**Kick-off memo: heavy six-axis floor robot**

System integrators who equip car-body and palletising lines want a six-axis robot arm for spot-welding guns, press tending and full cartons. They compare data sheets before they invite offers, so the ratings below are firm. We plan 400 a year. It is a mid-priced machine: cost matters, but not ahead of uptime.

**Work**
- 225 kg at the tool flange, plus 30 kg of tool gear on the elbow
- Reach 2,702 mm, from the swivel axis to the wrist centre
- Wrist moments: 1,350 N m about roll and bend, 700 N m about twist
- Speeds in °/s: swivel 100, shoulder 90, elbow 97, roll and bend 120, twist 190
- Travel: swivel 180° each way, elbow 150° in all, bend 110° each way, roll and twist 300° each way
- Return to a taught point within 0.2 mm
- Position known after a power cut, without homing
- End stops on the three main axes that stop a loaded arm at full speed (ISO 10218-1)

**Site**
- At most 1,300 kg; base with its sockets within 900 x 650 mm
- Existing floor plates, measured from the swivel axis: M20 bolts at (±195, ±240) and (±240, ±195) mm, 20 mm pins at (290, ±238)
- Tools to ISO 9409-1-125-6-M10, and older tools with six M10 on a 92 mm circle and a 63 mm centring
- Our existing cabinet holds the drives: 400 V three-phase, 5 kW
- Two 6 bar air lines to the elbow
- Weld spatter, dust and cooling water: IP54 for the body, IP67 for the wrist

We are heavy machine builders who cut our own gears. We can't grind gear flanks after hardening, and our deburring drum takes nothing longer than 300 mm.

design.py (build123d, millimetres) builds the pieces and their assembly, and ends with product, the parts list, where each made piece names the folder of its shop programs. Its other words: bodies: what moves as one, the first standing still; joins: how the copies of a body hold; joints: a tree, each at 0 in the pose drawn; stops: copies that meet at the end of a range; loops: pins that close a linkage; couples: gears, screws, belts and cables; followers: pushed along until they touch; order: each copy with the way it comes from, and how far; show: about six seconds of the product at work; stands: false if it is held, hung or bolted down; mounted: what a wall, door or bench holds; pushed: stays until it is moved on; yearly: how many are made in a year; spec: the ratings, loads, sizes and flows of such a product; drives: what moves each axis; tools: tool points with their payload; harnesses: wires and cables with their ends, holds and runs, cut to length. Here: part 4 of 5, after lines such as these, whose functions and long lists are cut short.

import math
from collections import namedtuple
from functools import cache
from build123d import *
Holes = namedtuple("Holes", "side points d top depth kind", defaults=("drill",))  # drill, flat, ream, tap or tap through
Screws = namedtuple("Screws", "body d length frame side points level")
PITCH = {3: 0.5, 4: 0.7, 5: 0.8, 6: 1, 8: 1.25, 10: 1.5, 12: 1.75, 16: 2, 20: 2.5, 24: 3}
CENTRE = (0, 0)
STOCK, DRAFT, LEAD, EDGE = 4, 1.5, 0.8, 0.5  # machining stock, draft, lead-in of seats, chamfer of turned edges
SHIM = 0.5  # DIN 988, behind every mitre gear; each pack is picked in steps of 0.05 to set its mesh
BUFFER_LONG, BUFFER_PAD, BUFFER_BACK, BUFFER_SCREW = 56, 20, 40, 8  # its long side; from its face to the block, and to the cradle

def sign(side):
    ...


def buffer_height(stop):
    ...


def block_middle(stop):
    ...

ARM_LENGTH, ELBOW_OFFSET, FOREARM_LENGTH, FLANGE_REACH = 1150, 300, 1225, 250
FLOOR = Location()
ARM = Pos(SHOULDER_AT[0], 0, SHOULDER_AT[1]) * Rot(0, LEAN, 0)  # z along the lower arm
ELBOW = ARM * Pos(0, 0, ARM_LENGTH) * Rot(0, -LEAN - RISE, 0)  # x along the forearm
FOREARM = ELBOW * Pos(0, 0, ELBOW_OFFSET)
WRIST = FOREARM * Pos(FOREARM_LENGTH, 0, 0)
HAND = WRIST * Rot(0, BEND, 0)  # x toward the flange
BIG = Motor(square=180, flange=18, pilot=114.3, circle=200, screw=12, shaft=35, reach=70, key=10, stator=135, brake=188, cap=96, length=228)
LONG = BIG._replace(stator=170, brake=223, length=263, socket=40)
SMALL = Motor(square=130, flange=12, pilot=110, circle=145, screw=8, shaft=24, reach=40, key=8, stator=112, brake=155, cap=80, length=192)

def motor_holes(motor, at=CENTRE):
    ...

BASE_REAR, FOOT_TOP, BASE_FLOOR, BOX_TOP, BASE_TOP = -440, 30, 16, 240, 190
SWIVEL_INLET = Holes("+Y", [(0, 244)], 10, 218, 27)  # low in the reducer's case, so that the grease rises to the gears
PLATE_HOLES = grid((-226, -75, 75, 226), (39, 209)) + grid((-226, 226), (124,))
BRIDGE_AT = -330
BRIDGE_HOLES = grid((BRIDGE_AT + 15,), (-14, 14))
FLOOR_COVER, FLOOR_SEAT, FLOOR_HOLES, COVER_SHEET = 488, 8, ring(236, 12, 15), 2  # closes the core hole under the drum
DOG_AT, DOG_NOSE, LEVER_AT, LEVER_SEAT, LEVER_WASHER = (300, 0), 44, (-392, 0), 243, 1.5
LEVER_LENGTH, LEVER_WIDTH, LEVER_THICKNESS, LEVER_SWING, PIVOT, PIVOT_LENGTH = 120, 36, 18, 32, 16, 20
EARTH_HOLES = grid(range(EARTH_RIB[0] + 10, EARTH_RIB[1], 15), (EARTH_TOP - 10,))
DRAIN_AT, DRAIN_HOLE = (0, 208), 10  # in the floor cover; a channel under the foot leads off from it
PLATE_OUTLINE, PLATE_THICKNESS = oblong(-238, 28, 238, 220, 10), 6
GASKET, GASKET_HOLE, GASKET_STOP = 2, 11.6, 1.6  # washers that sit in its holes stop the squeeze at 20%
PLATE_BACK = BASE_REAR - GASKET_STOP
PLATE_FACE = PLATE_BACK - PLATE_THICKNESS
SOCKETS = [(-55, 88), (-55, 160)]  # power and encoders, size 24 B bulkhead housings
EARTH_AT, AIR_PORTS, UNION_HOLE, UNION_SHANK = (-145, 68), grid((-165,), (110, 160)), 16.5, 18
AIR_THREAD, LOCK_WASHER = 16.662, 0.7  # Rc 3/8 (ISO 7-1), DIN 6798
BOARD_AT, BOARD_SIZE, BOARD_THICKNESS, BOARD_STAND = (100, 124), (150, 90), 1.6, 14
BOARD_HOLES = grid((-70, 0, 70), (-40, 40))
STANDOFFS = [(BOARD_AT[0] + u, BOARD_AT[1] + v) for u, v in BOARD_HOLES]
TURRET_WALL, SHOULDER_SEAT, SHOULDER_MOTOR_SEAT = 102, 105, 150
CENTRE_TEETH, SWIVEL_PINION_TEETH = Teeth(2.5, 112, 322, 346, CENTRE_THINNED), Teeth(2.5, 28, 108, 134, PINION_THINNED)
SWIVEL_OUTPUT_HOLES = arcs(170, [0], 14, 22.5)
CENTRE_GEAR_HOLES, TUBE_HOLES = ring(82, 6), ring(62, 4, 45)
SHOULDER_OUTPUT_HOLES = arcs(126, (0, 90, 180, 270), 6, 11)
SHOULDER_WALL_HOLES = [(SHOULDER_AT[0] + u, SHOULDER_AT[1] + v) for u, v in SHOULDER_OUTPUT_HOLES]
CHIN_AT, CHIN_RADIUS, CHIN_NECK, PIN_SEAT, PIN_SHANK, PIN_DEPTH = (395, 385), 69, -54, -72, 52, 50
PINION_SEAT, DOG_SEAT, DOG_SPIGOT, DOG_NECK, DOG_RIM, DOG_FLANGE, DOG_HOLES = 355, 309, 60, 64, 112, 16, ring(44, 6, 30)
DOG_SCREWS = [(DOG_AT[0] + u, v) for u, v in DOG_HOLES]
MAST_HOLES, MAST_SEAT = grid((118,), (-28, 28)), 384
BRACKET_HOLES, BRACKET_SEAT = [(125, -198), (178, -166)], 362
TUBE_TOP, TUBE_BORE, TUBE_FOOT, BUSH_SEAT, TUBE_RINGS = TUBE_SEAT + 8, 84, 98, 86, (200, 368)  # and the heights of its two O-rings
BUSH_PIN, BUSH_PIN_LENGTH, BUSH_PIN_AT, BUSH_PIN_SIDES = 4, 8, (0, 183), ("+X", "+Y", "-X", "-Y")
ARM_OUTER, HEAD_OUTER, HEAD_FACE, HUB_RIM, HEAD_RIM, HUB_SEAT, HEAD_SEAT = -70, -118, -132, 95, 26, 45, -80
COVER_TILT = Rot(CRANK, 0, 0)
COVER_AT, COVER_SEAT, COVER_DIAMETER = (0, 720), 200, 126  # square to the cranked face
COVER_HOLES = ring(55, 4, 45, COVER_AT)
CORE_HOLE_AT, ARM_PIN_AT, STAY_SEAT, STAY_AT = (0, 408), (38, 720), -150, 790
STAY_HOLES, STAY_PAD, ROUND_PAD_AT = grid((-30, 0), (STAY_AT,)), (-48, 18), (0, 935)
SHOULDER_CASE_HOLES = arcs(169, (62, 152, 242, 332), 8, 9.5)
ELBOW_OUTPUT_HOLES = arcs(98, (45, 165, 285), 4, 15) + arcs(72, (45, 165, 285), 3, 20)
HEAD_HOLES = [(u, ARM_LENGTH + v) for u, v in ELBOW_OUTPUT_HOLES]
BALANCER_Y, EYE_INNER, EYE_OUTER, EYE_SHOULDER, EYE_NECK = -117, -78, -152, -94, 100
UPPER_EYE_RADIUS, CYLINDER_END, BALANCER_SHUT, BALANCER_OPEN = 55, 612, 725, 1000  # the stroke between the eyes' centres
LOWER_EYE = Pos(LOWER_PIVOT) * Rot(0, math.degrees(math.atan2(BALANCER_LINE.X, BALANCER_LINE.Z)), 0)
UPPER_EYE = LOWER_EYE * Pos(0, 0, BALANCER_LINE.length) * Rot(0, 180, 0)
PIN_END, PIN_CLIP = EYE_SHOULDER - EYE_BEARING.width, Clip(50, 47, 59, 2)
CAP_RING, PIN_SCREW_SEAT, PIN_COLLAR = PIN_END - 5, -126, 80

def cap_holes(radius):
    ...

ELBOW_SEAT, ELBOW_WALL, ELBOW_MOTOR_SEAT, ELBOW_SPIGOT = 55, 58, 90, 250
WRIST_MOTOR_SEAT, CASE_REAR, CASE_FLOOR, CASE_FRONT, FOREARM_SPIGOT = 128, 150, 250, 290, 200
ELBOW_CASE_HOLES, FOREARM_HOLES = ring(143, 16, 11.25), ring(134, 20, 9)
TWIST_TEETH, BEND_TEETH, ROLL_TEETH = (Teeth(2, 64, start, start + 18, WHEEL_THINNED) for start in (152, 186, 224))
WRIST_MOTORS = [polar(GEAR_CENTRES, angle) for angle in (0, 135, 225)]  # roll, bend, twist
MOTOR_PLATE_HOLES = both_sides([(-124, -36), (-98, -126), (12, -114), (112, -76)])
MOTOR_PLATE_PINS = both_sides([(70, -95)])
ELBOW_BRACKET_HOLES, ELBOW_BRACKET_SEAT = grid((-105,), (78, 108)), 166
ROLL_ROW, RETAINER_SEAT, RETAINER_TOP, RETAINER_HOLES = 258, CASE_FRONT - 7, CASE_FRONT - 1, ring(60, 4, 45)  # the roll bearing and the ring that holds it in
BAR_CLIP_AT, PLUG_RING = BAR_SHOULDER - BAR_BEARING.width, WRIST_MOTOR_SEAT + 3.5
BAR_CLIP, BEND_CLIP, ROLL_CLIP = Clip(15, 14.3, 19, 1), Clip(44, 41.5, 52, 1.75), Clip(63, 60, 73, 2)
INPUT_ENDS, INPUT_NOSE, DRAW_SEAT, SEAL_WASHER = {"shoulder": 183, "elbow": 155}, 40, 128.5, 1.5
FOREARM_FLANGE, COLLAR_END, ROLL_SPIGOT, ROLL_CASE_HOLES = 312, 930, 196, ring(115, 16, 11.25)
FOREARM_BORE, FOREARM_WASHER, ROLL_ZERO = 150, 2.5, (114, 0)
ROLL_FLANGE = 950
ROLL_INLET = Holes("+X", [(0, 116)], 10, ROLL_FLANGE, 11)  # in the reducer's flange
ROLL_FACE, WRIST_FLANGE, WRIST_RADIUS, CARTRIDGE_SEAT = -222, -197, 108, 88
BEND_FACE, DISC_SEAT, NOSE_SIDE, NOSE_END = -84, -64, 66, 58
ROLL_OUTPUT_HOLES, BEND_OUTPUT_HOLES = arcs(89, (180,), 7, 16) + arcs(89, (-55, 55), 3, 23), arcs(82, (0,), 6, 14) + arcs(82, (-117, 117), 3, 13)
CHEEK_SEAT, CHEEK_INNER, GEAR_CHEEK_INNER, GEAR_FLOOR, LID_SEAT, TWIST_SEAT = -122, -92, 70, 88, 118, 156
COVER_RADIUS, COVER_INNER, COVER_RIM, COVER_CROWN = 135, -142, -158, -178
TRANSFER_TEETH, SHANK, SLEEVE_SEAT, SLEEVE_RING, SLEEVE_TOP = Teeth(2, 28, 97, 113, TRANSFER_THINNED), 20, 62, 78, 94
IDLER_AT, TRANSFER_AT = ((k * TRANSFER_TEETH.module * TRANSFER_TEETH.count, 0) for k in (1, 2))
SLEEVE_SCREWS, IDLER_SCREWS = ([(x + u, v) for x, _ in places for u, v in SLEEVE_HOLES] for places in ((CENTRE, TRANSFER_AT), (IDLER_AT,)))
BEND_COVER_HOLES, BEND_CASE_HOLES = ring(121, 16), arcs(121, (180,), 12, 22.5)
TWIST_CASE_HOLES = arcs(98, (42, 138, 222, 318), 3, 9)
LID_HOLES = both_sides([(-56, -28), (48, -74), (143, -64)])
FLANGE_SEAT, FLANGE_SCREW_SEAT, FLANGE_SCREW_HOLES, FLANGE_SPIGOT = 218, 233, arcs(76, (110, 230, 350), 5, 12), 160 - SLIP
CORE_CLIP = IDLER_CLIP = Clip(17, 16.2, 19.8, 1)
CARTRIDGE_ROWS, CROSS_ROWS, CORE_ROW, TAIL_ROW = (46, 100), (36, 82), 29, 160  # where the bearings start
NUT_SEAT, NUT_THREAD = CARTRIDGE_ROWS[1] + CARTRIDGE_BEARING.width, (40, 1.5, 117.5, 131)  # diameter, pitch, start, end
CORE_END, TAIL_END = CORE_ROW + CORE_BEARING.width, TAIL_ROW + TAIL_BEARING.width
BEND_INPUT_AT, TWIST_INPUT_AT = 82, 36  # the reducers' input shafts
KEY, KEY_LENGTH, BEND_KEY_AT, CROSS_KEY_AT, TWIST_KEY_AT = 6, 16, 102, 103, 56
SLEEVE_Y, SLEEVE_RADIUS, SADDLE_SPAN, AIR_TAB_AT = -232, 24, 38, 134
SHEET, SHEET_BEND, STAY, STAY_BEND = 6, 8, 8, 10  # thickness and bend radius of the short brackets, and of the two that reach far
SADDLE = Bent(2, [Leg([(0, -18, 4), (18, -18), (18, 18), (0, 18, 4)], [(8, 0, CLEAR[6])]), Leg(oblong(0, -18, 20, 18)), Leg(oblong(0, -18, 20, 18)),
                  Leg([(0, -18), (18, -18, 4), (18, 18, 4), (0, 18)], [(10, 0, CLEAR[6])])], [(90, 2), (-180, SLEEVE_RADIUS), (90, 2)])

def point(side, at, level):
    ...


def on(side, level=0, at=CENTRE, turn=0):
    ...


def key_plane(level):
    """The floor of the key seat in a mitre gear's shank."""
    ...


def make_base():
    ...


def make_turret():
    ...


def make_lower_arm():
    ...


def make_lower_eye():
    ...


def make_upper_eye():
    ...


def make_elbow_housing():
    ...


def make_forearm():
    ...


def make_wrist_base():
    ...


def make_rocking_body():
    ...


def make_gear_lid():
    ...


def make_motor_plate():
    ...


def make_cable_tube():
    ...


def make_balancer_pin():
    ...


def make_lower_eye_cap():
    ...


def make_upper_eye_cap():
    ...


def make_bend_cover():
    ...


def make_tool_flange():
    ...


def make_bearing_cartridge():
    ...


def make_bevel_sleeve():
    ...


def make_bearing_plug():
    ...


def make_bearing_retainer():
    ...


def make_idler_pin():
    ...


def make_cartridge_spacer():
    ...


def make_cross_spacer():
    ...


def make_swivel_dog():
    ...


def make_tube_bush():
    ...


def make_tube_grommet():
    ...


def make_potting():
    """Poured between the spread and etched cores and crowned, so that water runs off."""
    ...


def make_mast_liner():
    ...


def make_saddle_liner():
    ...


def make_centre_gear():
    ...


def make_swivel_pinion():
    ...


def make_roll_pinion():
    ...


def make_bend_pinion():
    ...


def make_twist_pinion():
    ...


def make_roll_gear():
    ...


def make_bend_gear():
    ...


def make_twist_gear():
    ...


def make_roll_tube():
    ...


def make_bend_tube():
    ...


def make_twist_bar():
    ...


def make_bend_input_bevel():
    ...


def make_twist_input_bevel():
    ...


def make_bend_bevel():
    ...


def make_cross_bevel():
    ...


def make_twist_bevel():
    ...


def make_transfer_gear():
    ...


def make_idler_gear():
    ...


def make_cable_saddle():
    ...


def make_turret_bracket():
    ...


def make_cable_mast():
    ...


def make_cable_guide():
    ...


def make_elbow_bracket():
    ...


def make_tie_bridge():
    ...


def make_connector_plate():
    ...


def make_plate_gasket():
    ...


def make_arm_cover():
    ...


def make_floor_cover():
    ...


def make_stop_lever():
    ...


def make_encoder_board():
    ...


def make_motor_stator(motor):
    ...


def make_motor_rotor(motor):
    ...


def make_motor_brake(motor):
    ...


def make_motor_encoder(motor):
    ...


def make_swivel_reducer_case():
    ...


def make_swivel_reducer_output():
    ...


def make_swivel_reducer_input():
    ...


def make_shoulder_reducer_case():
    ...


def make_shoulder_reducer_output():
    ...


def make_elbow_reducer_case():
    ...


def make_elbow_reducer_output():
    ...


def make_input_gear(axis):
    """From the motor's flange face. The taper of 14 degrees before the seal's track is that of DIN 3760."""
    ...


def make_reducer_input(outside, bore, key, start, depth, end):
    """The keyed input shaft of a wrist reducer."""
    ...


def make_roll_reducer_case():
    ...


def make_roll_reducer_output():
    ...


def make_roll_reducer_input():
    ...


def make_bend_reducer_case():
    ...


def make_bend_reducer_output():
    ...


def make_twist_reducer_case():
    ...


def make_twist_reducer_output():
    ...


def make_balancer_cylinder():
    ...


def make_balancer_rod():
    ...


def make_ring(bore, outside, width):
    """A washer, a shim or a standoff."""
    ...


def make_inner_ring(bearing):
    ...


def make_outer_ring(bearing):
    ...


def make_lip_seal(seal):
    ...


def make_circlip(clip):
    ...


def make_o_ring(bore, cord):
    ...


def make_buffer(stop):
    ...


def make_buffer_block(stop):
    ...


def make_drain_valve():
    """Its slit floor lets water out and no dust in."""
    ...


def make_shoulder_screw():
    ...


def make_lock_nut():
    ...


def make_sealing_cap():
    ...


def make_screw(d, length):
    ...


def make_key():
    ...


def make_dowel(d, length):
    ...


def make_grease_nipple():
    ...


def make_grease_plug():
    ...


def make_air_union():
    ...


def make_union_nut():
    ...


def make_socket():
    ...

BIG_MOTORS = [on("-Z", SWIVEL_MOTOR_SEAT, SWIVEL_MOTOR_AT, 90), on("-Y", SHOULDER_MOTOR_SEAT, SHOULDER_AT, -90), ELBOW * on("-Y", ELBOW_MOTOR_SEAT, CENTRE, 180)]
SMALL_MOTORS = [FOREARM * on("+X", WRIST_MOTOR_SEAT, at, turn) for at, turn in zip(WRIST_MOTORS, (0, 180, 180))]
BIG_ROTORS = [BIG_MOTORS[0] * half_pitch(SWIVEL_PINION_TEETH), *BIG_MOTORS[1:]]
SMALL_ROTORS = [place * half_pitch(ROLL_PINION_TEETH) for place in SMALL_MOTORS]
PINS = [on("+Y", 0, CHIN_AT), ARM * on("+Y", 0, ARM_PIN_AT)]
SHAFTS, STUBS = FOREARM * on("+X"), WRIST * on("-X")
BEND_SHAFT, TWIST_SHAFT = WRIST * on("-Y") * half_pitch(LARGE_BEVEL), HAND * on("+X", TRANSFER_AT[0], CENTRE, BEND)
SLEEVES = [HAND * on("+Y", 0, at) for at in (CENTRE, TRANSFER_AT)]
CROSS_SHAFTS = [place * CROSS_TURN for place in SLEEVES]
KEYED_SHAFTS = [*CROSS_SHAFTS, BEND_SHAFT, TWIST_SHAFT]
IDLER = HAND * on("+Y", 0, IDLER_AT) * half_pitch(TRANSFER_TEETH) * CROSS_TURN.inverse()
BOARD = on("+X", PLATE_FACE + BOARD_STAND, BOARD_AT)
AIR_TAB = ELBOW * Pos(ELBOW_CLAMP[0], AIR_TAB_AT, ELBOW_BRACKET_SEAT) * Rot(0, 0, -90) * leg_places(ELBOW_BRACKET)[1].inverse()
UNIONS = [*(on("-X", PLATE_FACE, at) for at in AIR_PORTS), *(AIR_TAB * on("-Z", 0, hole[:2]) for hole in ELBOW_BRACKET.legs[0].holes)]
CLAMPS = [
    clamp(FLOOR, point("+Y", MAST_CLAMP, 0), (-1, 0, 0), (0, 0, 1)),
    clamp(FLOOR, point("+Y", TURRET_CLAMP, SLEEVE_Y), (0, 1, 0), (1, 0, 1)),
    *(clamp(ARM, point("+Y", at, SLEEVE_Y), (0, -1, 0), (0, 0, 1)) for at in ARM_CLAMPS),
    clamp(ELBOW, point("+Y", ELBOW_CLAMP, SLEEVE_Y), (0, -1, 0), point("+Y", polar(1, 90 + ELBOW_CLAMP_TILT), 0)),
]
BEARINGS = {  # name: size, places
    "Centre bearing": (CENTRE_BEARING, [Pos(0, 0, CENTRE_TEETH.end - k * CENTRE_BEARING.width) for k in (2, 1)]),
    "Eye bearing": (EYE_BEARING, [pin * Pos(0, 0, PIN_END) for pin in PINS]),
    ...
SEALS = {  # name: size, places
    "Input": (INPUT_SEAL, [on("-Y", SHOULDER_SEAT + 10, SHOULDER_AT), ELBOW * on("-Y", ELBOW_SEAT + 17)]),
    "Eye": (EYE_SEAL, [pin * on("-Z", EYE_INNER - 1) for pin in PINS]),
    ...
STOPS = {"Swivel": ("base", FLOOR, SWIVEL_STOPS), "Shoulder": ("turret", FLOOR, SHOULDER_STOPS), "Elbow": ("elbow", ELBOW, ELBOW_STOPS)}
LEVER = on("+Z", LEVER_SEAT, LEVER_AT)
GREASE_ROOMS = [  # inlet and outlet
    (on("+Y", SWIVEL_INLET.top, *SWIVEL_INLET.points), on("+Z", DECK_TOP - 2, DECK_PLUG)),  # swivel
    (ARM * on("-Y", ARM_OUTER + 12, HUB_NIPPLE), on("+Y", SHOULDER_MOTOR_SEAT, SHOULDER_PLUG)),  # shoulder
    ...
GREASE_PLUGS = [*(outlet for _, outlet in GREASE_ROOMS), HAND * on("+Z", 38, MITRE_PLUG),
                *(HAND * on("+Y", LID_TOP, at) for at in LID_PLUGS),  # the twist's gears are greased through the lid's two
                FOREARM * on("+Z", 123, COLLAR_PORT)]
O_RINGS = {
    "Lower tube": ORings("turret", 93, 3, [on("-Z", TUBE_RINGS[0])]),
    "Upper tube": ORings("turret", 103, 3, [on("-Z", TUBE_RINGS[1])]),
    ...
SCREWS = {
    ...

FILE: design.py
    "Board screw": Screws("base", 3, 6, BOARD, "+Z", BOARD_HOLES, BOARD_THICKNESS),
    "Bridge screw": Screws("base", 6, 12, FLOOR, "-Z", BRIDGE_HOLES, 10),
    "Floor screw": Screws("base", 5, 10, FLOOR, "-Z", FLOOR_HOLES, FLOOR_SEAT - COVER_SHEET),
    "Dog screw": Screws("turret", 12, 35, FLOOR, "-Z", DOG_SCREWS, DOG_SEAT - DOG_FLANGE),
    **{f"{axis} buffer screw": Screws(body, BUFFER_SCREW, 5 * (buffer_height(first) // 5 + 1), frame, first.side, [block_middle(first), block_middle(second)],
                                      first.top - sign(first.side) * BUFFER_SCREW) for axis, (body, frame, (first, second)) in STOPS.items()},
    "Centre gear screw": Screws("centre gear", 8, 30, FLOOR, "+Z", CENTRE_GEAR_HOLES, CENTRE_TEETH.end - 9),
    "Swivel output screw": Screws("turret", 16, 120, FLOOR, "-Z", SWIVEL_OUTPUT_HOLES, 214),
    "Tube screw": Screws("turret", 6, 20, FLOOR, "+Z", TUBE_HOLES, TUBE_TOP),
    "Swivel motor screw": Screws("turret", 12, 35, BIG_MOTORS[0], "-Z", motor_holes(BIG), -BIG.flange),
    "Swivel pinion screw": Screws("swivel rotor", 12, 25, BIG_MOTORS[0], "+Z", [CENTRE], BIG.reach + 5),
    "Shoulder pinion screw": Screws("shoulder rotor", 12, 80, BIG_MOTORS[1], "+Z", [CENTRE], DRAW_SEAT + SEAL_WASHER),
    "Elbow pinion screw": Screws("elbow rotor", 12, 80, BIG_MOTORS[2], "+Z", [CENTRE], DRAW_SEAT + SEAL_WASHER),
    "Shoulder output screw": Screws("turret", 12, 55, FLOOR, "+Y", SHOULDER_WALL_HOLES, SHOULDER_MOTOR_SEAT - 13),
    "Shoulder motor screw": Screws("turret", 12, 35, BIG_MOTORS[1], "-Z", motor_holes(BIG), -BIG.flange),
    "Mast screw": Screws("turret", 8, 20, FLOOR, "+Z", MAST_HOLES, MAST_SEAT + SHEET),
    "Turret bracket screw": Screws("turret", 8, 20, FLOOR, "+Z", BRACKET_HOLES, BRACKET_SEAT + SHEET),
    "Lower pin screw": Screws("turret", 16, 130, PINS[0], "-Z", [CENTRE], PIN_SCREW_SEAT),
    "Lower cap screw": Screws("cylinder", 5, 12, LOWER_EYE, "-Y", cap_holes(CHIN_RADIUS), EYE_OUTER - 4),
    "Upper cap screw": Screws("piston", 5, 12, UPPER_EYE, "-Y", cap_holes(UPPER_EYE_RADIUS), EYE_OUTER - 4),
    "Upper pin screw": Screws("arm", 16, 130, PINS[1], "-Z", [CENTRE], PIN_SCREW_SEAT),
    "Shoulder case screw": Screws("arm", 12, 80, ARM, "-Y", SHOULDER_CASE_HOLES, ARM_OUTER + 55),
    "Elbow output screw": Screws("arm", 12, 60, ARM, "-Y", HEAD_HOLES, HEAD_FACE + 14),
    "Arm cover screw": Screws("arm", 5, 10, ARM * COVER_TILT, "+Y", COVER_HOLES, COVER_SEAT + 2),
    "Guide screw": Screws("arm", 10, 20, ARM, "-X", STAY_HOLES, STAY_SEAT - STAY),
    "Elbow case screw": Screws("elbow", 12, 55, ELBOW, "+Y", ELBOW_CASE_HOLES, ELBOW_MOTOR_SEAT),
    "Elbow motor screw": Screws("elbow", 12, 35, BIG_MOTORS[2], "-Z", motor_holes(BIG), -BIG.flange),
    "Elbow bracket screw": Screws("elbow", 8, 20, ELBOW, "+Z", ELBOW_BRACKET_HOLES, ELBOW_BRACKET_SEAT + STAY),
    "Retainer screw": Screws("elbow", 6, 16, FOREARM, "+X", RETAINER_HOLES, RETAINER_TOP),
    "Forearm screw": Screws("elbow", 12, 45, FOREARM, "+X", FOREARM_HOLES, FOREARM_FLANGE + FOREARM_WASHER),
    "Motor plate screw": Screws("elbow", 8, 30, FOREARM, "-X", MOTOR_PLATE_HOLES, WRIST_MOTOR_SEAT + 9),
    "Wrist motor screw": Screws("elbow", 8, 25, FOREARM, "-X", [hole for at in WRIST_MOTORS for hole in motor_holes(SMALL, at)], WRIST_MOTOR_SEAT - SMALL.flange),
    "Roll pinion screw": Screws("roll rotor", 8, 20, SMALL_MOTORS[0], "+Z", [CENTRE], SMALL.reach + 4),
    "Bend pinion screw": Screws("bend rotor", 8, 20, SMALL_MOTORS[1], "+Z", [CENTRE], SMALL.reach + 4),
    "Twist pinion screw": Screws("twist rotor", 8, 20, SMALL_MOTORS[2], "+Z", [CENTRE], SMALL.reach + 4),
    "Roll case screw": Screws("elbow", 8, 45, FOREARM, "+X", ROLL_CASE_HOLES, ROLL_FLANGE),
    "Roll output screw": Screws("wrist", 10, 40, WRIST, "+X", ROLL_OUTPUT_HOLES, WRIST_FLANGE),
    "Bend output screw": Screws("wrist", 10, 35, WRIST, "+Y", BEND_OUTPUT_HOLES, DISC_SEAT),
    "Bend case screw": Screws("hand", 8, 45, HAND, "+Y", BEND_CASE_HOLES, CHEEK_INNER - 2),
    "Bend cover screw": Screws("hand", 8, 45, HAND, "-Y", BEND_COVER_HOLES, COVER_RIM + 7),
    "Sleeve screw": Screws("hand", 5, 16, HAND, "+Y", SLEEVE_SCREWS, SLEEVE_TOP),
    "Idler screw": Screws("hand", 5, 16, HAND, "+Y", IDLER_SCREWS, SLEEVE_TOP),
    "Cross gear screw": Screws("cross shaft", 6, 16, SLEEVES[0], "+Z", [CENTRE], TRANSFER_TEETH.end + 3),
    "Transfer gear screw": Screws("transfer shaft", 6, 16, SLEEVES[1], "+Z", [CENTRE], TRANSFER_TEETH.end + 3),
    "Lid screw": Screws("hand", 6, 20, HAND, "+Y", LID_HOLES, LID_SEAT + 9),
    "Twist case screw": Screws("hand", 8, 30, HAND, "+X", TWIST_CASE_HOLES, TWIST_SEAT + 16),
    "Flange screw": Screws("flange", 8, 30, HAND, "+X", FLANGE_SCREW_HOLES, FLANGE_SCREW_SEAT),
}


def screw_places(*names):
    return [group.frame * on(group.side, group.level, at) for group in map(SCREWS.get, names) for at in group.points]


def screws(name):
    return several(screw_places(name), make_screw(SCREWS[name].d, SCREWS[name].length))


def rings(name, make):
    bearing, places = BEARINGS[name]
    return [place * make(bearing) for place in places]


def o_rings(name):
    group = O_RINGS[name]
    return [place * make_o_ring(group.bore, group.cord) for place in group.places]


def seals(name):
    size, places = SEALS[name]
    return [place * make_lip_seal(size) for place in places]


def buffers(axis, make):
    _, frame, stops = STOPS[axis]
    return several([frame * on(stop.side, stop.floor, stop.at, stop.away) for stop in stops], make(stops[0]))


def several(places, piece, shift=FLOOR):
    return [place * shift * piece for place in places]


if __name__ == "__main__":
    assembly = Compound(children=[
        FLOOR * make_base(),  # Base-1
        on("+X", PLATE_FACE) * make_connector_plate(),  # Connector plate-1
        on("+X", PLATE_BACK - (GASKET - GASKET_STOP) / 2) * make_plate_gasket(),  # Plate gasket-1
        *[on("+X", PLATE_BACK, at) * make_ring(6.4, 12, GASKET_STOP) for at in PLATE_HOLES],  # Gasket washer
        on("-X", PLATE_FACE, SOCKETS[0]) * make_socket(),  # Power socket-1
        on("-X", PLATE_FACE, SOCKETS[1]) * make_socket(),  # Signal socket-1
        *[on("+X", PLATE_FACE, at) * make_ring(3, 4.2, BOARD_STAND) for at in STANDOFFS],  # Standoff
        *several(screw_places("Earth screw", "Frame earth screw", "Arm earth screw"), make_ring(6.4, 11, LOCK_WASHER), on("-Z")),  # Earth lock washer
        BOARD * make_encoder_board(),  # Encoder board-1
        Pos(BRIDGE_AT, 0, BASE_FLOOR) * make_tie_bridge(),  # Tie bridge-1
        Pos(0, 0, FLOOR_SEAT - COVER_SHEET) * make_floor_cover(),  # Floor cover-1
        on("+Z", FLOOR_SEAT - COVER_SHEET, DRAIN_AT) * make_drain_valve(),  # Drain valve-1
        LEVER * make_ring(PIVOT, 30, LEVER_WASHER),  # Lever washer-1
        LEVER * Pos(0, 0, LEVER_WASHER) * make_stop_lever(),  # Stop lever-1
        LEVER * make_shoulder_screw(),  # Lever screw-1
        Pos(*DOG_AT) * make_swivel_dog(),  # Swivel dog-1
        *buffers("Swivel", make_buffer),  # Swivel buffer
        *buffers("Swivel", make_buffer_block),  # Swivel buffer block
        *buffers("Shoulder", make_buffer),  # Shoulder buffer
        *buffers("Shoulder", make_buffer_block),  # Shoulder buffer block
        *buffers("Elbow", make_buffer),  # Elbow buffer
        *buffers("Elbow", make_buffer_block),  # Elbow buffer block
        FLOOR * make_swivel_reducer_case(),  # Swivel reducer case-1
        FLOOR * make_swivel_reducer_output(),  # Swivel reducer output-1
        FLOOR * make_swivel_reducer_input(),  # Swivel reducer input-1
        FLOOR * make_centre_gear(),  # Centre gear-1
        FLOOR * make_turret(),  # Turret-1
        FLOOR * make_cable_tube(),  # Cable tube-1
        FLOOR * make_tube_bush(),  # Tube bush-1
        *[on(side, sign(side) * (TUBE_FOOT / 2 - EDGE - BUSH_PIN_LENGTH), BUSH_PIN_AT) * make_dowel(BUSH_PIN, BUSH_PIN_LENGTH) for side in BUSH_PIN_SIDES],  # Bush pin
        FLOOR * make_tube_grommet(),  # Tube grommet-1
        FLOOR * make_potting(),  # Potting-1
        *several(BIG_MOTORS[::2], make_motor_stator(BIG)),  # Main motor stator
        *several(BIG_ROTORS[::2], make_motor_rotor(BIG)),  # Main motor rotor
        *several(BIG_MOTORS[::2], make_motor_brake(BIG)),  # Main motor brake
        *several(BIG_MOTORS[::2], make_motor_encoder(BIG)),  # Main motor encoder
        BIG_MOTORS[1] * make_motor_stator(LONG),  # Shoulder motor stator-1
        BIG_ROTORS[1] * make_motor_rotor(LONG),  # Shoulder motor rotor-1
        BIG_MOTORS[1] * make_motor_brake(LONG),  # Shoulder motor brake-1
        BIG_MOTORS[1] * make_motor_encoder(LONG),  # Shoulder motor encoder-1
        BIG_ROTORS[0] * make_swivel_pinion(),  # Swivel pinion-1
        ARM * make_shoulder_reducer_case(),  # Shoulder reducer case-1
        Pos(ARM.position) * make_shoulder_reducer_output(),  # Shoulder reducer output-1
        BIG_ROTORS[1] * make_input_gear("shoulder"),  # Shoulder reducer input-1
        ARM * make_lower_arm(),  # Lower arm-1

        ARM * COVER_TILT * on("+Y", COVER_SEAT, COVER_AT) * make_arm_cover(),  # Arm cover-1
        *several(PINS, make_balancer_pin()),  # Balancer pin
        *several(PINS, make_circlip(PIN_CLIP), on("-Z", PIN_END)),  # Pin circlip
        LOWER_EYE * make_lower_eye(),  # Lower eye-1
        UPPER_EYE * make_upper_eye(),  # Upper eye-1
        LOWER_EYE * on("+Y") * make_lower_eye_cap(),  # Lower eye cap-1
        UPPER_EYE * on("+Y") * make_upper_eye_cap(),  # Upper eye cap-1
        LOWER_EYE * Pos(0, BALANCER_Y, 0) * make_balancer_cylinder(),  # Balancer cylinder-1
        UPPER_EYE * Pos(0, BALANCER_Y, 0) * make_balancer_rod(),  # Balancer rod-1
        ELBOW * make_elbow_reducer_case(),  # Elbow reducer case-1
        ARM * Pos(0, 0, ARM_LENGTH) * make_elbow_reducer_output(),  # Elbow reducer output-1
        BIG_ROTORS[2] * make_input_gear("elbow"),  # Elbow reducer input-1
        *several(BIG_ROTORS[1:], make_ring(12.2, 19, SEAL_WASHER), Pos(0, 0, DRAW_SEAT)),  # Seal washer
        ELBOW * make_elbow_housing(),  # Elbow housing-1
        SHAFTS * make_motor_plate(),  # Motor plate-1
        *[SHAFTS * Pos(y, z, CASE_REAR - 8) * make_dowel(8, 20) for y, z in MOTOR_PLATE_PINS],  # Dowel
        *several(SMALL_MOTORS, make_motor_stator(SMALL)),  # Wrist motor stator
        *several(SMALL_ROTORS, make_motor_rotor(SMALL)),  # Wrist motor rotor
        *several(SMALL_MOTORS, make_motor_brake(SMALL)),  # Wrist motor brake
        *several(SMALL_MOTORS, make_motor_encoder(SMALL)),  # Wrist motor encoder
        SMALL_ROTORS[0] * make_roll_pinion(),  # Roll pinion-1
        SMALL_ROTORS[1] * make_bend_pinion(),  # Bend pinion-1
        SMALL_ROTORS[2] * make_twist_pinion(),  # Twist pinion-1
        BIG_ROTORS[0] * Pos(0, 0, BIG.reach + 1) * make_ring(13, 44, 4),  # Swivel pinion washer-1
        *several(SMALL_ROTORS, make_ring(9, 32, 3), Pos(0, 0, SMALL.reach + 1)),  # Pinion washer
        SHAFTS * make_roll_gear(),  # Roll gear-1
        SHAFTS * make_bend_gear(),  # Bend gear-1
        SHAFTS * make_twist_gear(),  # Twist gear-1
        SHAFTS * make_roll_tube(),  # Roll tube-1
        SHAFTS * make_bend_tube(),  # Bend tube-1
        SHAFTS * make_twist_bar(),  # Twist bar-1
        SHAFTS * on("-Z", ROLL_TEETH.start) * make_circlip(ROLL_CLIP),  # Roll circlip-1
        SHAFTS * on("-Z", BEND_TEETH.start) * make_circlip(BEND_CLIP),  # Bend circlip-1
        SHAFTS * on("-Z", BAR_CLIP_AT) * make_circlip(BAR_CLIP),  # Bar circlip-1
        SHAFTS * make_bearing_plug(),  # Bearing plug-1
        SHAFTS * make_bearing_retainer(),  # Bearing retainer-1
        FOREARM * make_forearm(),  # Forearm-1
        *[FOREARM * on("+X", FOREARM_FLANGE, at) * make_ring(13, 24, FOREARM_WASHER) for at in FOREARM_HOLES],  # Forearm washer
        FOREARM * make_roll_reducer_case(),  # Roll reducer case-1
        FOREARM * make_roll_reducer_output(),  # Roll reducer output-1
        SHAFTS * make_roll_reducer_input(),  # Roll reducer input-1
        WRIST * make_wrist_base(),  # Wrist base-1
        WRIST * on("+X", NOSE_END - 8) * make_sealing_cap(),  # Sealing cap-1
        STUBS * make_bearing_cartridge(),  # Bearing cartridge-1
        STUBS * make_bend_input_bevel(),  # Bend input bevel-1
        STUBS * make_twist_input_bevel(),  # Twist input bevel-1
        STUBS * make_cartridge_spacer(),  # Cartridge spacer-1
        STUBS * Pos(0, 0, NUT_SEAT) * make_lock_nut(),  # Cartridge nut-1
        STUBS * on("-Z", CARTRIDGE_ROWS[0]) * make_ring(40.1, 50, SHIM),  # Cartridge shim-1
        *[STUBS * Pos(0, 0, z) * make_ring(17.1, 24, SHIM) for z in (CORE_ROW - SHIM, TAIL_END)],  # Core shim
        *[shaft * on("-Z", z) * make_ring(20.1, 28, SHIM) for shaft, z in zip(KEYED_SHAFTS, (CROSS_ROWS[0], CROSS_ROWS[0], BEND_INPUT_AT, TWIST_INPUT_AT))],  # Mitre shim
        STUBS * Pos(0, 0, TAIL_END + SHIM) * make_circlip(CORE_CLIP),  # Core circlip-1
        BEND_SHAFT * make_bend_bevel(),  # Bend bevel-1
        HAND * make_bend_reducer_case(),  # Bend reducer case-1
        WRIST * make_bend_reducer_output(),  # Bend reducer output-1
        BEND_SHAFT * make_reducer_input(36, SHANK, KEY, BEND_INPUT_AT, 38, 146),  # Bend reducer input-1
        HAND * make_rocking_body(),  # Rocking body-1
        HAND * on("+Y") * make_bend_cover(),  # Bend cover-1
        HAND * make_gear_lid(),  # Gear lid-1
        *several(SLEEVES, make_bevel_sleeve()),  # Bevel sleeve
        *several(CROSS_SHAFTS, make_cross_bevel()),  # Cross bevel
        *several(CROSS_SHAFTS, make_cross_spacer()),  # Cross spacer
        *several(CROSS_SHAFTS, make_transfer_gear()),  # Transfer gear
        *several(CROSS_SHAFTS, make_ring(6.6, 28, 3), Pos(0, 0, TRANSFER_TEETH.end)),  # Gear washer
        HAND * on("+Y", 0, IDLER_AT) * make_idler_pin(),  # Idler pin-1
        IDLER * make_idler_gear(),  # Idler gear-1
        IDLER * Pos(0, 0, TRANSFER_TEETH.end) * make_circlip(IDLER_CLIP),  # Idler circlip-1
        TWIST_SHAFT * make_twist_bevel(),  # Twist bevel-1
        *[shaft * key_plane(at).location * make_key() for shaft, at in zip(KEYED_SHAFTS, (CROSS_KEY_AT, CROSS_KEY_AT, BEND_KEY_AT, TWIST_KEY_AT))],  # Key
        HAND * make_twist_reducer_case(),  # Twist reducer case-1
        HAND * make_twist_reducer_output(),  # Twist reducer output-1
        TWIST_SHAFT * make_reducer_input(36, SHANK, KEY, TWIST_INPUT_AT, 38, 93.9),  # Twist reducer input-1
        HAND * on("+X") * make_tool_flange(),  # Tool flange-1
        Pos(150, 0, MAST_SEAT) * Rot(0, 0, 180) * make_cable_mast(),  # Cable mast-1
        Pos(0, -150, BRACKET_SEAT) * Rot(0, 0, -90) * make_turret_bracket(),  # Turret bracket-1
        ARM * on("+X", STAY_SEAT - STAY, (16, STAY_AT), 180) * make_cable_guide(),  # Cable guide-1
        AIR_TAB * make_elbow_bracket(),  # Elbow bracket-1
        *several(UNIONS, make_air_union()),  # Air union
        *[place * on("-Z", -wall) * make_union_nut() for place, wall in zip(UNIONS, (PLATE_THICKNESS, PLATE_THICKNESS, STAY, STAY))],  # Union nut
        *several(CLAMPS, make_cable_saddle(), Pos(-SADDLE_SPAN - 8, 0, -SLEEVE_RADIUS)),  # Cable saddle
        CLAMPS[0] * on("+Y") * make_mast_liner(),  # Mast liner-1
        *several(CLAMPS[1:], make_saddle_liner(), on("+Y")),  # Saddle liner
        *[inlet * make_grease_nipple() for inlet, _ in GREASE_ROOMS],  # Grease nipple
        *several(GREASE_PLUGS, make_grease_plug()),  # Grease plug
        *seals("Input"),  # Input seal
        *seals("Eye"),  # Eye seal
        *seals("Trunnion"),  # Trunnion seal
        *seals("Retainer"),  # Retainer seal
        *seals("Roll tube"),  # Roll tube seal
        *seals("Bend tube"),  # Bend tube seal
        *seals("Cartridge"),  # Cartridge seal
        *seals("Core"),  # Core seal
        *rings("Centre bearing", make_inner_ring),  # Centre bearing inner ring
        *rings("Centre bearing", make_outer_ring),  # Centre bearing outer ring
        *rings("Eye bearing", make_inner_ring),  # Eye bearing inner ring
        *rings("Eye bearing", make_outer_ring),  # Eye bearing outer ring
        *rings("Roll bearing", make_inner_ring),  # Roll bearing inner ring
        *rings("Roll bearing", make_outer_ring),  # Roll bearing outer ring
        *rings("Nest bearing", make_inner_ring),  # Nest bearing inner ring
        *rings("Nest bearing", make_outer_ring),  # Nest bearing outer ring
        *rings("Bar bearing", make_inner_ring),  # Bar bearing inner ring
        *rings("Bar bearing", make_outer_ring),  # Bar bearing outer ring
        *rings("Cartridge bearing", make_inner_ring),  # Cartridge bearing inner ring
        *rings("Cartridge bearing", make_outer_ring),  # Cartridge bearing outer ring
        *rings("Core bearing", make_inner_ring),  # Core bearing inner ring
        *rings("Core bearing", make_outer_ring),  # Core bearing outer ring
        *rings("Trunnion bearing", make_inner_ring),  # Trunnion bearing inner ring
        *rings("Trunnion bearing", make_outer_ring),  # Trunnion bearing outer ring
        *rings("Cross bearing", make_inner_ring),  # Cross bearing inner ring
        *rings("Cross bearing", make_outer_ring),  # Cross bearing outer ring
        *rings("Idler bearing", make_inner_ring),  # Idler bearing inner ring
        *rings("Idler bearing", make_outer_ring),  # Idler bearing outer ring
        *rings("Tail bearing", make_inner_ring),  # Tail bearing inner ring
        *rings("Tail bearing", make_outer_ring),  # Tail bearing outer ring
        *rings("Mitre bearing", make_inner_ring),  # Mitre bearing inner ring
        *rings("Mitre bearing", make_outer_ring),  # Mitre bearing outer ring
        *rings("Swivel pinion bearing", make_inner_ring),  # Swivel pinion bearing inner ring
        *rings("Swivel pinion bearing", make_outer_ring),  # Swivel pinion bearing outer ring
        *rings("Pinion bearing", make_inner_ring),  # Pinion bearing inner ring
        *rings("Pinion bearing", make_outer_ring),  # Pinion bearing outer ring
        *o_rings("Lower tube"),  # Lower tube O-ring
        *o_rings("Upper tube"),  # Upper tube O-ring
        *o_rings("Swivel motor"),  # Swivel motor O-ring
        *o_rings("Shoulder motor"),  # Shoulder motor O-ring
        *o_rings("Elbow motor"),  # Elbow motor O-ring
        *o_rings("Wrist motor"),  # Wrist motor O-ring
        *o_rings("Lower cap"),  # Lower cap O-ring
        *o_rings("Upper cap"),  # Upper cap O-ring
        *o_rings("Plug"),  # Plug O-ring
        *o_rings("Retainer"),  # Retainer O-ring
        *o_rings("Sleeve"),  # Sleeve O-ring
        *o_rings("Swivel output"),  # Swivel output O-ring
        *o_rings("Shoulder output"),  # Shoulder output O-ring
        *o_rings("Shoulder case"),  # Shoulder case O-ring
        *o_rings("Elbow output"),  # Elbow output O-ring
        *o_rings("Elbow case"),  # Elbow case O-ring
        *o_rings("Roll case"),  # Roll case O-ring
        *o_rings("Roll nose"),  # Roll nose O-ring
        *o_rings("Roll output"),  # Roll output O-ring
        *o_rings("Bend output"),  # Bend output O-ring
        *o_rings("Bend case"),  # Bend case O-ring
        *o_rings("Twist case"),  # Twist case O-ring
        *screws("Swivel case screw"),  # Swivel case screw
        *screws("Plate screw"),  # Plate screw
        *screws("Socket screw"),  # Socket screw
        *screws("Earth screw"),  # Earth screw
        *screws("Frame earth screw"),  # Frame earth screw
        *screws("Arm earth screw"),  # Arm earth screw
        *screws("Board screw"),  # Board screw
        *screws("Bridge screw"),  # Bridge screw
        *screws("Floor screw"),  # Floor screw
        *screws("Dog screw"),  # Dog screw
        *screws("Swivel buffer screw"),  # Swivel buffer screw
        *screws("Shoulder buffer screw"),  # Shoulder buffer screw
        *screws("Elbow buffer screw"),  # Elbow buffer screw
        *screws("Centre gear screw"),  # Centre gear screw
        *screws("Swivel output screw"),  # Swivel output screw
        *screws("Tube screw"),  # Tube screw
        *screws("Swivel motor screw"),  # Swivel motor screw
        *screws("Swivel pinion screw"),  # Swivel pinion screw
        *screws("Shoulder pinion screw"),  # Shoulder pinion screw
        *screws("Elbow pinion screw"),  # Elbow pinion screw
        *screws("Shoulder output screw"),  # Shoulder output screw
        *screws("Shoulder motor screw"),  # Shoulder motor screw
        *screws("Mast screw"),  # Mast screw
        *screws("Turret bracket screw"),  # Turret bracket screw
        *screws("Lower pin screw"),  # Lower pin screw
        *screws("Lower cap screw"),  # Lower cap screw
        *screws("Upper cap screw"),  # Upper cap screw
        *screws("Upper pin screw"),  # Upper pin screw
        *screws("Shoulder case screw"),  # Shoulder case screw
        *screws("Elbow output screw"),  # Elbow output screw
        *screws("Arm cover screw"),  # Arm cover screw
        *screws("Guide screw"),  # Guide screw
        *screws("Elbow case screw"),  # Elbow case screw
        *screws("Elbow motor screw"),  # Elbow motor screw
        *screws("Elbow bracket screw"),  # Elbow bracket screw
        *screws("Retainer screw"),  # Retainer screw
        *screws("Forearm screw"),  # Forearm screw
        *screws("Motor plate screw"),  # Motor plate screw
        *screws("Wrist motor screw"),  # Wrist motor screw
        *screws("Roll pinion screw"),  # Roll pinion screw
        *screws("Bend pinion screw"),  # Bend pinion screw
        *screws("Twist pinion screw"),  # Twist pinion screw
        *screws("Roll case screw"),  # Roll case screw
        *screws("Roll output screw"),  # Roll output screw
        *screws("Bend output screw"),  # Bend output screw
        *screws("Bend case screw"),  # Bend case screw
        *screws("Bend cover screw"),  # Bend cover screw
        *screws("Sleeve screw"),  # Sleeve screw
        *screws("Idler screw"),  # Idler screw
        *screws("Cross gear screw"),  # Cross gear screw
        *screws("Transfer gear screw"),  # Transfer gear screw
        *screws("Lid screw"),  # Lid screw
        *screws("Twist case screw"),  # Twist case screw
        *screws("Flange screw"),  # Flange screw
        *[place * Pos(x, 0, SADDLE.thickness - SLEEVE_RADIUS) * make_screw(6, 8) for place in CLAMPS for x in (-SADDLE_SPAN, SADDLE_SPAN)],  # Saddle screw
    ])


# ---------------------------------------------------------------- The product
BLUE, BLACK, IRON, ALLOY = "#1668d8 paint", "black paint", "ductile iron", "aluminium A356"
GEAR_STEEL, SHAFT_STEEL, SHEET_STEEL = "case-hardening steel 16MnCr5", "alloy steel 42CrMo4", "mild steel S235"
MADE = [
    (IRON, BLUE, ["Base", "Turret", "Lower arm", "Lower eye", "Upper eye", "Elbow housing", "Wrist base", "Rocking body"]),
    (ALLOY, BLUE, ["Forearm", "Gear lid"]),
    ("aluminium 6061-T6", BLUE, ["Motor plate", "Bend cover", "Lower eye cap", "Upper eye cap"]),
    (GEAR_STEEL, "steel", ["Centre gear", "Swivel pinion", "Roll pinion", "Bend pinion", "Twist pinion", "Roll gear", "Bend gear", "Twist gear", "Transfer gear",
                           "Idler gear", "Bend input bevel", "Twist input bevel", "Bend bevel", "Cross bevel", "Twist bevel"]),
    (SHAFT_STEEL, "steel", ["Roll tube", "Bend tube", "Twist bar", "Balancer pin", "Idler pin"]),
    ("steel C45", "steel", ["Bearing cartridge", "Bevel sleeve", "Cartridge spacer", "Cross spacer", "Bearing retainer"]),
    (SHAFT_STEEL, BLUE, ["Swivel dog"]),
    ("structural steel S355", "blackened steel", ["Stop lever"]),
    ("steel C45", "blackened steel", ["Cable tube"]),
    ("steel C45", "#a8922c zinc steel", ["Tool flange"]),
    (SHEET_STEEL, BLACK, ["Turret bracket", "Cable guide", "Elbow bracket", "Cable mast"]),
    (SHEET_STEEL, BLUE, ["Connector plate", "Arm cover"]),
    (SHEET_STEEL, "zinc steel", ["Cable saddle", "Tie bridge", "Floor cover"]),
    ("aluminium 6061-T6", "aluminium", ["Bearing plug"]),
    ("rubber NBR", "black rubber", ["Plate gasket", "Tube grommet", "Mast liner", "Saddle liner"]),
    ("acetal (POM)", "black plastic", ["Tube bush"]),
]
MOTOR_PARTS, REDUCER_PARTS = ("stator", "rotor", "brake", "encoder"), ("case", "output", "input")
MOTORS = {  # size, name, grams of its parts
    "Shoulder": (LONG, "AC servo motor 400 V 5.5 kW, 35 N m, to 4000 rpm, with 24 V brake and absolute encoder", (15500, 6300, 5000, 500)),
    "Main": (BIG, "AC servo motor 400 V 4.5 kW, 29 N m, to 4000 rpm, with shaft seal, 24 V brake and absolute encoder", (12500, 5000, 5000, 500)),
    "Wrist": (SMALL, "AC servo motor 400 V 1.8 kW, 11.5 N m, to 4000 rpm, with shaft seal, 24 V brake and absolute encoder", (5400, 2200, 2100, 300)),
}
Drive = namedtuple("Drive", "motor copy torque gears reducer speed grams")  # N m of the motor, spur ratio, reducer ratio, degrees a second
DRIVES = {
    "swivel": Drive("Main", 1, 29, 4, 50, 100, (44000, 72000, 4000)),
    "shoulder": Drive("Shoulder", 1, 35, 1, 261, 90, (20000, 52000, 1600)),
    "elbow": Drive("Main", 2, 29, 1, 247, 97, (17000, 33000, 1400)),
    "roll": Drive("Wrist", 1, 11.5, 2, 81, 120, (11000, 9000, 2000)),
    "bend": Drive("Wrist", 2, 11.5, 2, 81, 120, (6000, 10000, 400)),
    "twist": Drive("Wrist", 3, 11.5, 2, 41, 190, (3500, 6500, 350)),
}
EFFICIENCY, OVERLOAD = 0.85, 2.5
TRUNK_NETS = ["+5V", "0V", *(f"{axis.upper()}_{line}" for axis in DRIVES for line in ("DP", "DN")), "SCREEN"]
TAPPED = {  # bought part: its tapped holes
    "Swivel reducer case": SWIVEL_INLET,
    "Swivel reducer input": Holes("+Z", CENTRE_GEAR_HOLES, 8, CENTRE_TEETH.start, 19),
    "Shoulder reducer case": Holes("-Y", SHOULDER_CASE_HOLES, 12, HUB_SEAT, 26),
    "Shoulder reducer output": Holes("+Y", SHOULDER_OUTPUT_HOLES, 12, SHOULDER_SEAT, 26),
    "Elbow reducer case": Holes("+Y", ELBOW_CASE_HOLES, 12, ELBOW_SEAT, 25),
    "Elbow reducer output": Holes("-Y", ELBOW_OUTPUT_HOLES, 12, HEAD_SEAT, 26),
    "Roll reducer case": ROLL_INLET,
    "Roll reducer output": Holes("+X", ROLL_OUTPUT_HOLES, 10, FOREARM_LENGTH + ROLL_FACE, 22),
    "Bend reducer case": Holes("+Y", BEND_CASE_HOLES, 8, CHEEK_SEAT, 20),
    "Bend reducer output": Holes("+Y", BEND_OUTPUT_HOLES, 10, BEND_FACE, 22),
    "Twist reducer output": Holes("+X", FLANGE_SCREW_HOLES, 8, FLANGE_SEAT, 18),
    "Main motor rotor": Holes("+Z", [CENTRE], BIG.screw, BIG.reach, 26),
    "Shoulder motor rotor": Holes("+Z", [CENTRE], LONG.screw, LONG.reach, 26),
    "Wrist motor rotor": Holes("+Z", [CENTRE], SMALL.screw, SMALL.reach, 26),
}
CLIPS = {"Roll": ROLL_CLIP, "Bend": BEND_CLIP, "Bar": BAR_CLIP, "Pin": PIN_CLIP, "Core": CORE_CLIP, "Idler": IDLER_CLIP}


def encoder_nets(axis):
    return ["+5V", "0V", f"{axis.upper()}_DP", f"{axis.upper()}_DN", "BACKUP", "0V", "SCREEN"]


def unit_part(name, bought, grams, finish):
    part = {"bought": bought, "grams": grams, "finish": finish, "material": "steel"}
    if holes := TAPPED.get(name):
        part["threads"] = [{"male": False, "d": holes.d, "pitch": PITCH[holes.d], "from": point(holes.side, at, holes.top),
                            "to": point(holes.side, at, holes.top - sign(holes.side) * holes.depth)} for at in holes.points]
    return name, part


def stud(d, start, end, fine=0):
    return [{"male": True, "d": d, "pitch": fine or PITCH[d], "from": [0, 0, start], "to": [0, 0, end]}]


def screw_finish(name):
    """Screws that show on the castings are painted with them."""
    if {"buffer", "case", "output", "cap", "cover", "plate", "lid", "forearm"} & set(name.lower().split()):
        return BLUE
    return "blackened steel" if name == "Flange screw" else "zinc steel"


def catalogue(size):
    return size.name if size.name.startswith("BEARING") else f"{size.name}, {size.bore} x {size.outside} x {size.width}"


PIECES = {
    **{name: {"folder": name.lower().replace(" ", "_"), "material": material, "finish": finish} for material, finish, names in MADE for name in names},
    "Encoder board": {"folder": "encoder_board", "material": "FR4", "finish": "green plastic"},
    **dict(unit_part(f"{size} motor {part}", name, grams, "steel" if part == "rotor" else BLACK)
           for size, (_, name, masses) in MOTORS.items() for part, grams in zip(MOTOR_PARTS, masses)),
    **dict(unit_part(f"{axis.title()} reducer {part}", f"cycloidal reducer {drive.reducer}:1 with main bearings, {axis} size", grams, BLUE if part == "case" else "steel")
           for axis, drive in DRIVES.items() for part, grams in zip(REDUCER_PARTS, drive.grams)),
    **{f"Balancer {part}": {"bought": f"nitrogen gas spring, 26 kN extended and 35 kN closed, stroke {BALANCER_OPEN - BALANCER_SHUT}", "material": "steel", "finish": finish, "grams": grams, "threads": stud(24, EYE_NECK, EYE_NECK - 30)}
       for part, finish, grams in (("cylinder", "blackened steel", 11000), ("rod", "chrome", 4000))},
    **{f"{name} {side} ring": {"bought": catalogue(size), "material": "bearing steel 100Cr6", "finish": "steel"} for name, (size, _) in BEARINGS.items() for side in ("inner", "outer")},
    # Screws are class 12.9 from M6 up, tightened to torque and set with thread-locker, which is not listed as a join
    # Those whose heads bear on aluminium get half that torque: 36 kN on a forearm screw, or 120 MPa under its hardened washer
    **{name: {"bought": f"ISO4762 M{group.d}x{group.length}", "finish": screw_finish(name)} for name, group in SCREWS.items()},
    "Saddle screw": {"bought": "ISO4762 M6x8"},
    # Lip seals are drawn as fitted, without the undersize of the lip that they are sold with
    **{f"{name} seal": {"bought": catalogue(size), "material": f"rubber {size.name.split()[0]}", "finish": "black rubber"} for name, (size, _) in SEALS.items()},
    **{f"{axis} {part}": {"bought": f"stop buffer {stop.width} x {buffer_height(stop)}, polyurethane 60 Shore D, {BUFFER_PAD} thick, bonded to a steel block for M{BUFFER_SCREW}",
                          "material": material, "finish": BLUE} for axis, (_, _, (stop, _)) in STOPS.items() for part, material in (("buffer", "TPU"), ("buffer block", "steel C45"))},
    **{f"{name} shim": {"bought": f"shim ring DIN 988 {size} x {SHIM}", "material": "steel", "finish": "steel"}
       for name, size in (("Cartridge", "40 x 50"), ("Core", "17 x 24"), ("Mitre", "20 x 28"))},
    **{f"{name} circlip": {"bought": f"circlip DIN 471 {size.shaft} x {size.width}", "material": "spring steel", "finish": "blackened steel", "flexible": True}
       for name, size in CLIPS.items()},
    **{f"{name} washer": {"bought": f"shaft end washer {size}", "material": "steel", "finish": "zinc steel"}
       for name, size in (("Swivel pinion", "13 x 44 x 4"), ("Pinion", "9 x 32 x 3"), ("Gear", "6.6 x 28 x 3"))},
    **{f"{name} O-ring": {"bought": f"ORING {group.bore}x{group.cord}", "material": "rubber NBR"} for name, group in O_RINGS.items()},
    "Sealing cap": {"bought": "end cover seal 62 x 8", "material": "steel", "finish": BLUE},
    "Key": {"bought": f"parallel key DIN 6885 A {KEY} x {KEY} x {KEY_LENGTH}", "material": "steel C45", "finish": "steel"},
    "Dowel": {"bought": "ISO2338 8x20"},
    "Bush pin": {"bought": f"ISO2338 {BUSH_PIN}x{BUSH_PIN_LENGTH}"},
    "Seal washer": {"bought": f"hardened steel washer with a bonded lip for M12, 19 x {SEAL_WASHER}", "material": "steel", "finish": "zinc steel"},
    "Drain valve": {"bought": f"snap-in slit drain valve for a hole of {DRAIN_HOLE} in sheet of {COVER_SHEET}", "material": "rubber NBR", "finish": "black rubber"},
    "Potting": {"bought": "two-part flexible polyurethane cable resin, oil-resistant", "material": "resin", "finish": "black rubber"},
    "Standoff": {"bought": f"STANDOFF M3x{BOARD_STAND}"},
    "Gasket washer": {"bought": "ISO7089 M6"},
    "Forearm washer": {"bought": "ISO7089 M12", "finish": BLUE},  # 300 HV
    "Lever washer": {"bought": f"PTFE-faced thrust washer {PIVOT} x 30 x {LEVER_WASHER}", "material": "phosphor bronze", "finish": "bronze"},
    "Lever screw": {"bought": f"shoulder screw ISO 7379 {PIVOT} x {PIVOT_LENGTH}, M12", "material": "steel", "finish": "blackened steel", "threads": stud(12, 0, -18)},
    "Cartridge nut": {"bought": "self-locking bearing nut GUK M40x1.5", "material": "steel", "finish": "zinc steel",
                      "threads": [stud(NUT_THREAD[0], 0, 12, NUT_THREAD[1])[0] | {"male": False}]},
    "Grease nipple": {"bought": "grease nipple DIN 71412 A M10x1.5", "material": "steel", "finish": "zinc steel", "threads": stud(10, 0, -8)},
    "Grease plug": {"bought": "hexagon socket sealing plug M10x1.5, pre-coated", "material": "steel", "finish": BLUE, "threads": stud(10, 0, -8)},
    "Air union": {"bought": "push-in bulkhead union, Rc 3/8 to hose 8", "material": "brass", "finish": "zinc steel",
                  "threads": [{"male": False, "d": AIR_THREAD, "pitch": 1.337, "from": [0, 0, 18], "to": [0, 0, 6]}, *stud(16, 0, -UNION_SHANK, 1.5)]},
    "Earth lock washer": {"bought": "serrated lock washer DIN 6798 A 6.4", "material": "spring steel", "finish": "zinc steel"},
    "Union nut": {"bought": "bulkhead lock nut M16x1.5, 22 across flats", "material": "brass", "finish": "zinc steel", "threads": [stud(16, 0, 6, 1.5)[0] | {"male": False}]},
    "Power socket": {"bought": "heavy-duty bulkhead socket 24 B, 500 V, frame with leading PE contact and six modules: 3 x 3 poles of 40 A, 2 x 6 of 16 A, 12 of 10 A",
                     "material": "aluminium", "finish": "grey paint", "grams": 380},
    "Signal socket": {"bought": "heavy-duty bulkhead socket 24 B, 64 poles + PE, 250 V 10 A", "material": "aluminium", "finish": "grey paint", "grams": 260},
}


def copies(*names):
    """All copies of these groups of screws."""
    return [f"{name}-{k + 1}" for name in names for k in range(len(SCREWS[name].points))]


def numbered(name, *numbers):
    return [f"{name}-{k}" for k in numbers]


def screws_and_o_rings(body):
    return [*copies(*(name for name, group in SCREWS.items() if group.body == body)),
            *(f"{name} O-ring-{k + 1}" for name, group in O_RINGS.items() if group.body == body for k in range(len(group.places)))]


def inner(name, *numbers):
    return numbered(f"{name} bearing inner ring", *numbers or [1])


def outer(name, *numbers):
    return numbered(f"{name} bearing outer ring", *numbers or [1])


def bearing(name, number=1):
    return inner(name, number) + outer(name, number)


def motor(axis, parts=MOTOR_PARTS):
    return [f"{DRIVES[axis].motor} motor {part}-{DRIVES[axis].copy}" for part in parts]


def housing(*axes):
    return [copy for axis in axes for copy in motor(axis, ("stator", "brake", "encoder"))]


def reducer(axis):
    return [f"{axis.title()} reducer {part}-1" for part in REDUCER_PARTS]


def buffer(axis, *numbers):
    return numbered(f"{axis} buffer block", *numbers) + numbered(f"{axis} buffer", *numbers)


def saddle(number):
    return [f"Saddle liner-{number - 1}" if number > 1 else "Mast liner-1", f"Cable saddle-{number}", *numbered("Saddle screw", 2 * number - 1, 2 * number)]


BUSH_PINS = numbered("Bush pin", *range(1, len(BUSH_PIN_SIDES) + 1))
ARM_EARTH_WASHER = f"Earth lock washer-{len(EARTH_HOLES) + 2}"
BODIES = {
    "base": ["Base-1"],
    "turret": ["Turret-1", "Swivel reducer output-1", "Shoulder reducer output-1", "Cable tube-1", "Grease plug-1", "Grease plug-2", "Input seal-1", "Balancer pin-1",
               "Pin circlip-1", "Cable mast-1", "Turret bracket-1", "Tube bush-1", "Tube grommet-1", "Potting-1", *BUSH_PINS, "Swivel dog-1", *buffer("Shoulder", 1, 2),
               *inner("Centre", 1, 2), *inner("Eye", 1), *outer("Swivel pinion"), *housing("swivel", "shoulder"), *saddle(1), *saddle(2)],
    "arm": ["Lower arm-1", "Shoulder reducer case-1", "Elbow reducer output-1", "Arm cover-1", "Balancer pin-2", "Pin circlip-2", "Cable guide-1",
            "Grease nipple-2", "Grease plug-3", ARM_EARTH_WASHER, *inner("Eye", 2), *saddle(3), *saddle(4)],
    "elbow": ["Elbow housing-1", "Elbow reducer case-1", "Input seal-2", "Motor plate-1", "Forearm-1", "Roll reducer case-1", "Elbow bracket-1", *numbered("Dowel", 1, 2),
              "Bearing plug-1", *numbered("Grease nipple", 3, 4, 5), *numbered("Grease plug", 4, 5, 10), *numbered("Air union", 3, 4), *numbered("Union nut", 3, 4),
              *numbered("Forearm washer", *range(1, len(FOREARM_HOLES) + 1)), *buffer("Elbow", 1, 2), "Bearing retainer-1", "Retainer seal-1",
              *outer("Roll"), *outer("Bar"), *outer("Pinion", 1, 2), *housing("elbow", "roll", "bend", "twist"), *saddle(5)],
    "wrist": ["Wrist base-1", "Roll reducer output-1", "Bend reducer output-1", "Bearing cartridge-1", "Sealing cap-1", "Trunnion seal-1", *outer("Cartridge", 1, 2),
              *outer("Trunnion"), *outer("Mitre"), "Cartridge seal-1", "Grease plug-6"],
    "hand": ["Rocking body-1", "Bend reducer case-1", "Bend cover-1", "Gear lid-1", "Twist reducer case-1", "Idler pin-1", "Idler circlip-1", *numbered("Bevel sleeve", 1, 2),
             "Grease nipple-6", *numbered("Grease plug", 7, 8, 9), *inner("Trunnion"), *inner("Idler"), *outer("Cross", 1, 2, 3, 4)],
    "flange": ["Tool flange-1", "Twist reducer output-1"],
    "cylinder": ["Balancer cylinder-1", "Lower eye-1", "Lower eye cap-1", "Eye seal-1", *outer("Eye", 1)],
    "piston": ["Balancer rod-1", "Upper eye-1", "Upper eye cap-1", "Eye seal-2", *outer("Eye", 2)],
    "stop lever": ["Stop lever-1"],
    "centre gear": ["Centre gear-1", "Swivel reducer input-1", *outer("Centre", 1, 2)],
    "swivel rotor": ["Main motor rotor-1", "Swivel pinion-1", "Swivel pinion washer-1", *inner("Swivel pinion")],
    "shoulder rotor": ["Shoulder motor rotor-1", "Shoulder reducer input-1", "Seal washer-1"],
    "elbow rotor": ["Main motor rotor-2", "Elbow reducer input-1", "Seal washer-2"],
    "roll tube": ["Roll tube-1", "Roll gear-1", "Roll circlip-1", "Roll tube seal-1", "Roll reducer input-1", *inner("Roll")],
    "roll rotor": ["Wrist motor rotor-1", "Roll pinion-1", "Pinion washer-1", *inner("Pinion", 1)],
    "bend bevel": ["Bend bevel-1", "Bend reducer input-1", "Key-3", "Mitre shim-3", *inner("Mitre")],
    "bend tube": ["Bend tube-1", "Bend gear-1", "Bend circlip-1", "Bend tube seal-1", "Bend input bevel-1", "Cartridge shim-1", "Cartridge spacer-1", "Cartridge nut-1",
                  "Core seal-1", *inner("Cartridge", 1, 2), *outer("Core"), *outer("Tail"), *outer("Nest")],
    "bend rotor": ["Wrist motor rotor-2", "Bend pinion-1", "Pinion washer-2", *inner("Pinion", 2)],
    "twist bevel": ["Twist bevel-1", "Twist reducer input-1", "Key-4", "Mitre shim-4"],
    "transfer shaft": ["Cross bevel-2", "Transfer gear-2", "Gear washer-2", "Key-2", "Mitre shim-2", "Cross spacer-2", *inner("Cross", 3, 4)],
    "idler": ["Idler gear-1", *outer("Idler")],
    "cross shaft": ["Cross bevel-1", "Transfer gear-1", "Gear washer-1", "Key-1", "Mitre shim-1", "Cross spacer-1", *inner("Cross", 1, 2)],
    "twist bar": ["Twist bar-1", "Twist gear-1", "Bar circlip-1", "Twist input bevel-1", "Core circlip-1", *numbered("Core shim", 1, 2),
                  *inner("Core"), *inner("Tail"), *inner("Nest"), *inner("Bar")],
    "twist rotor": ["Wrist motor rotor-3", "Twist pinion-1", "Pinion washer-3"],
}
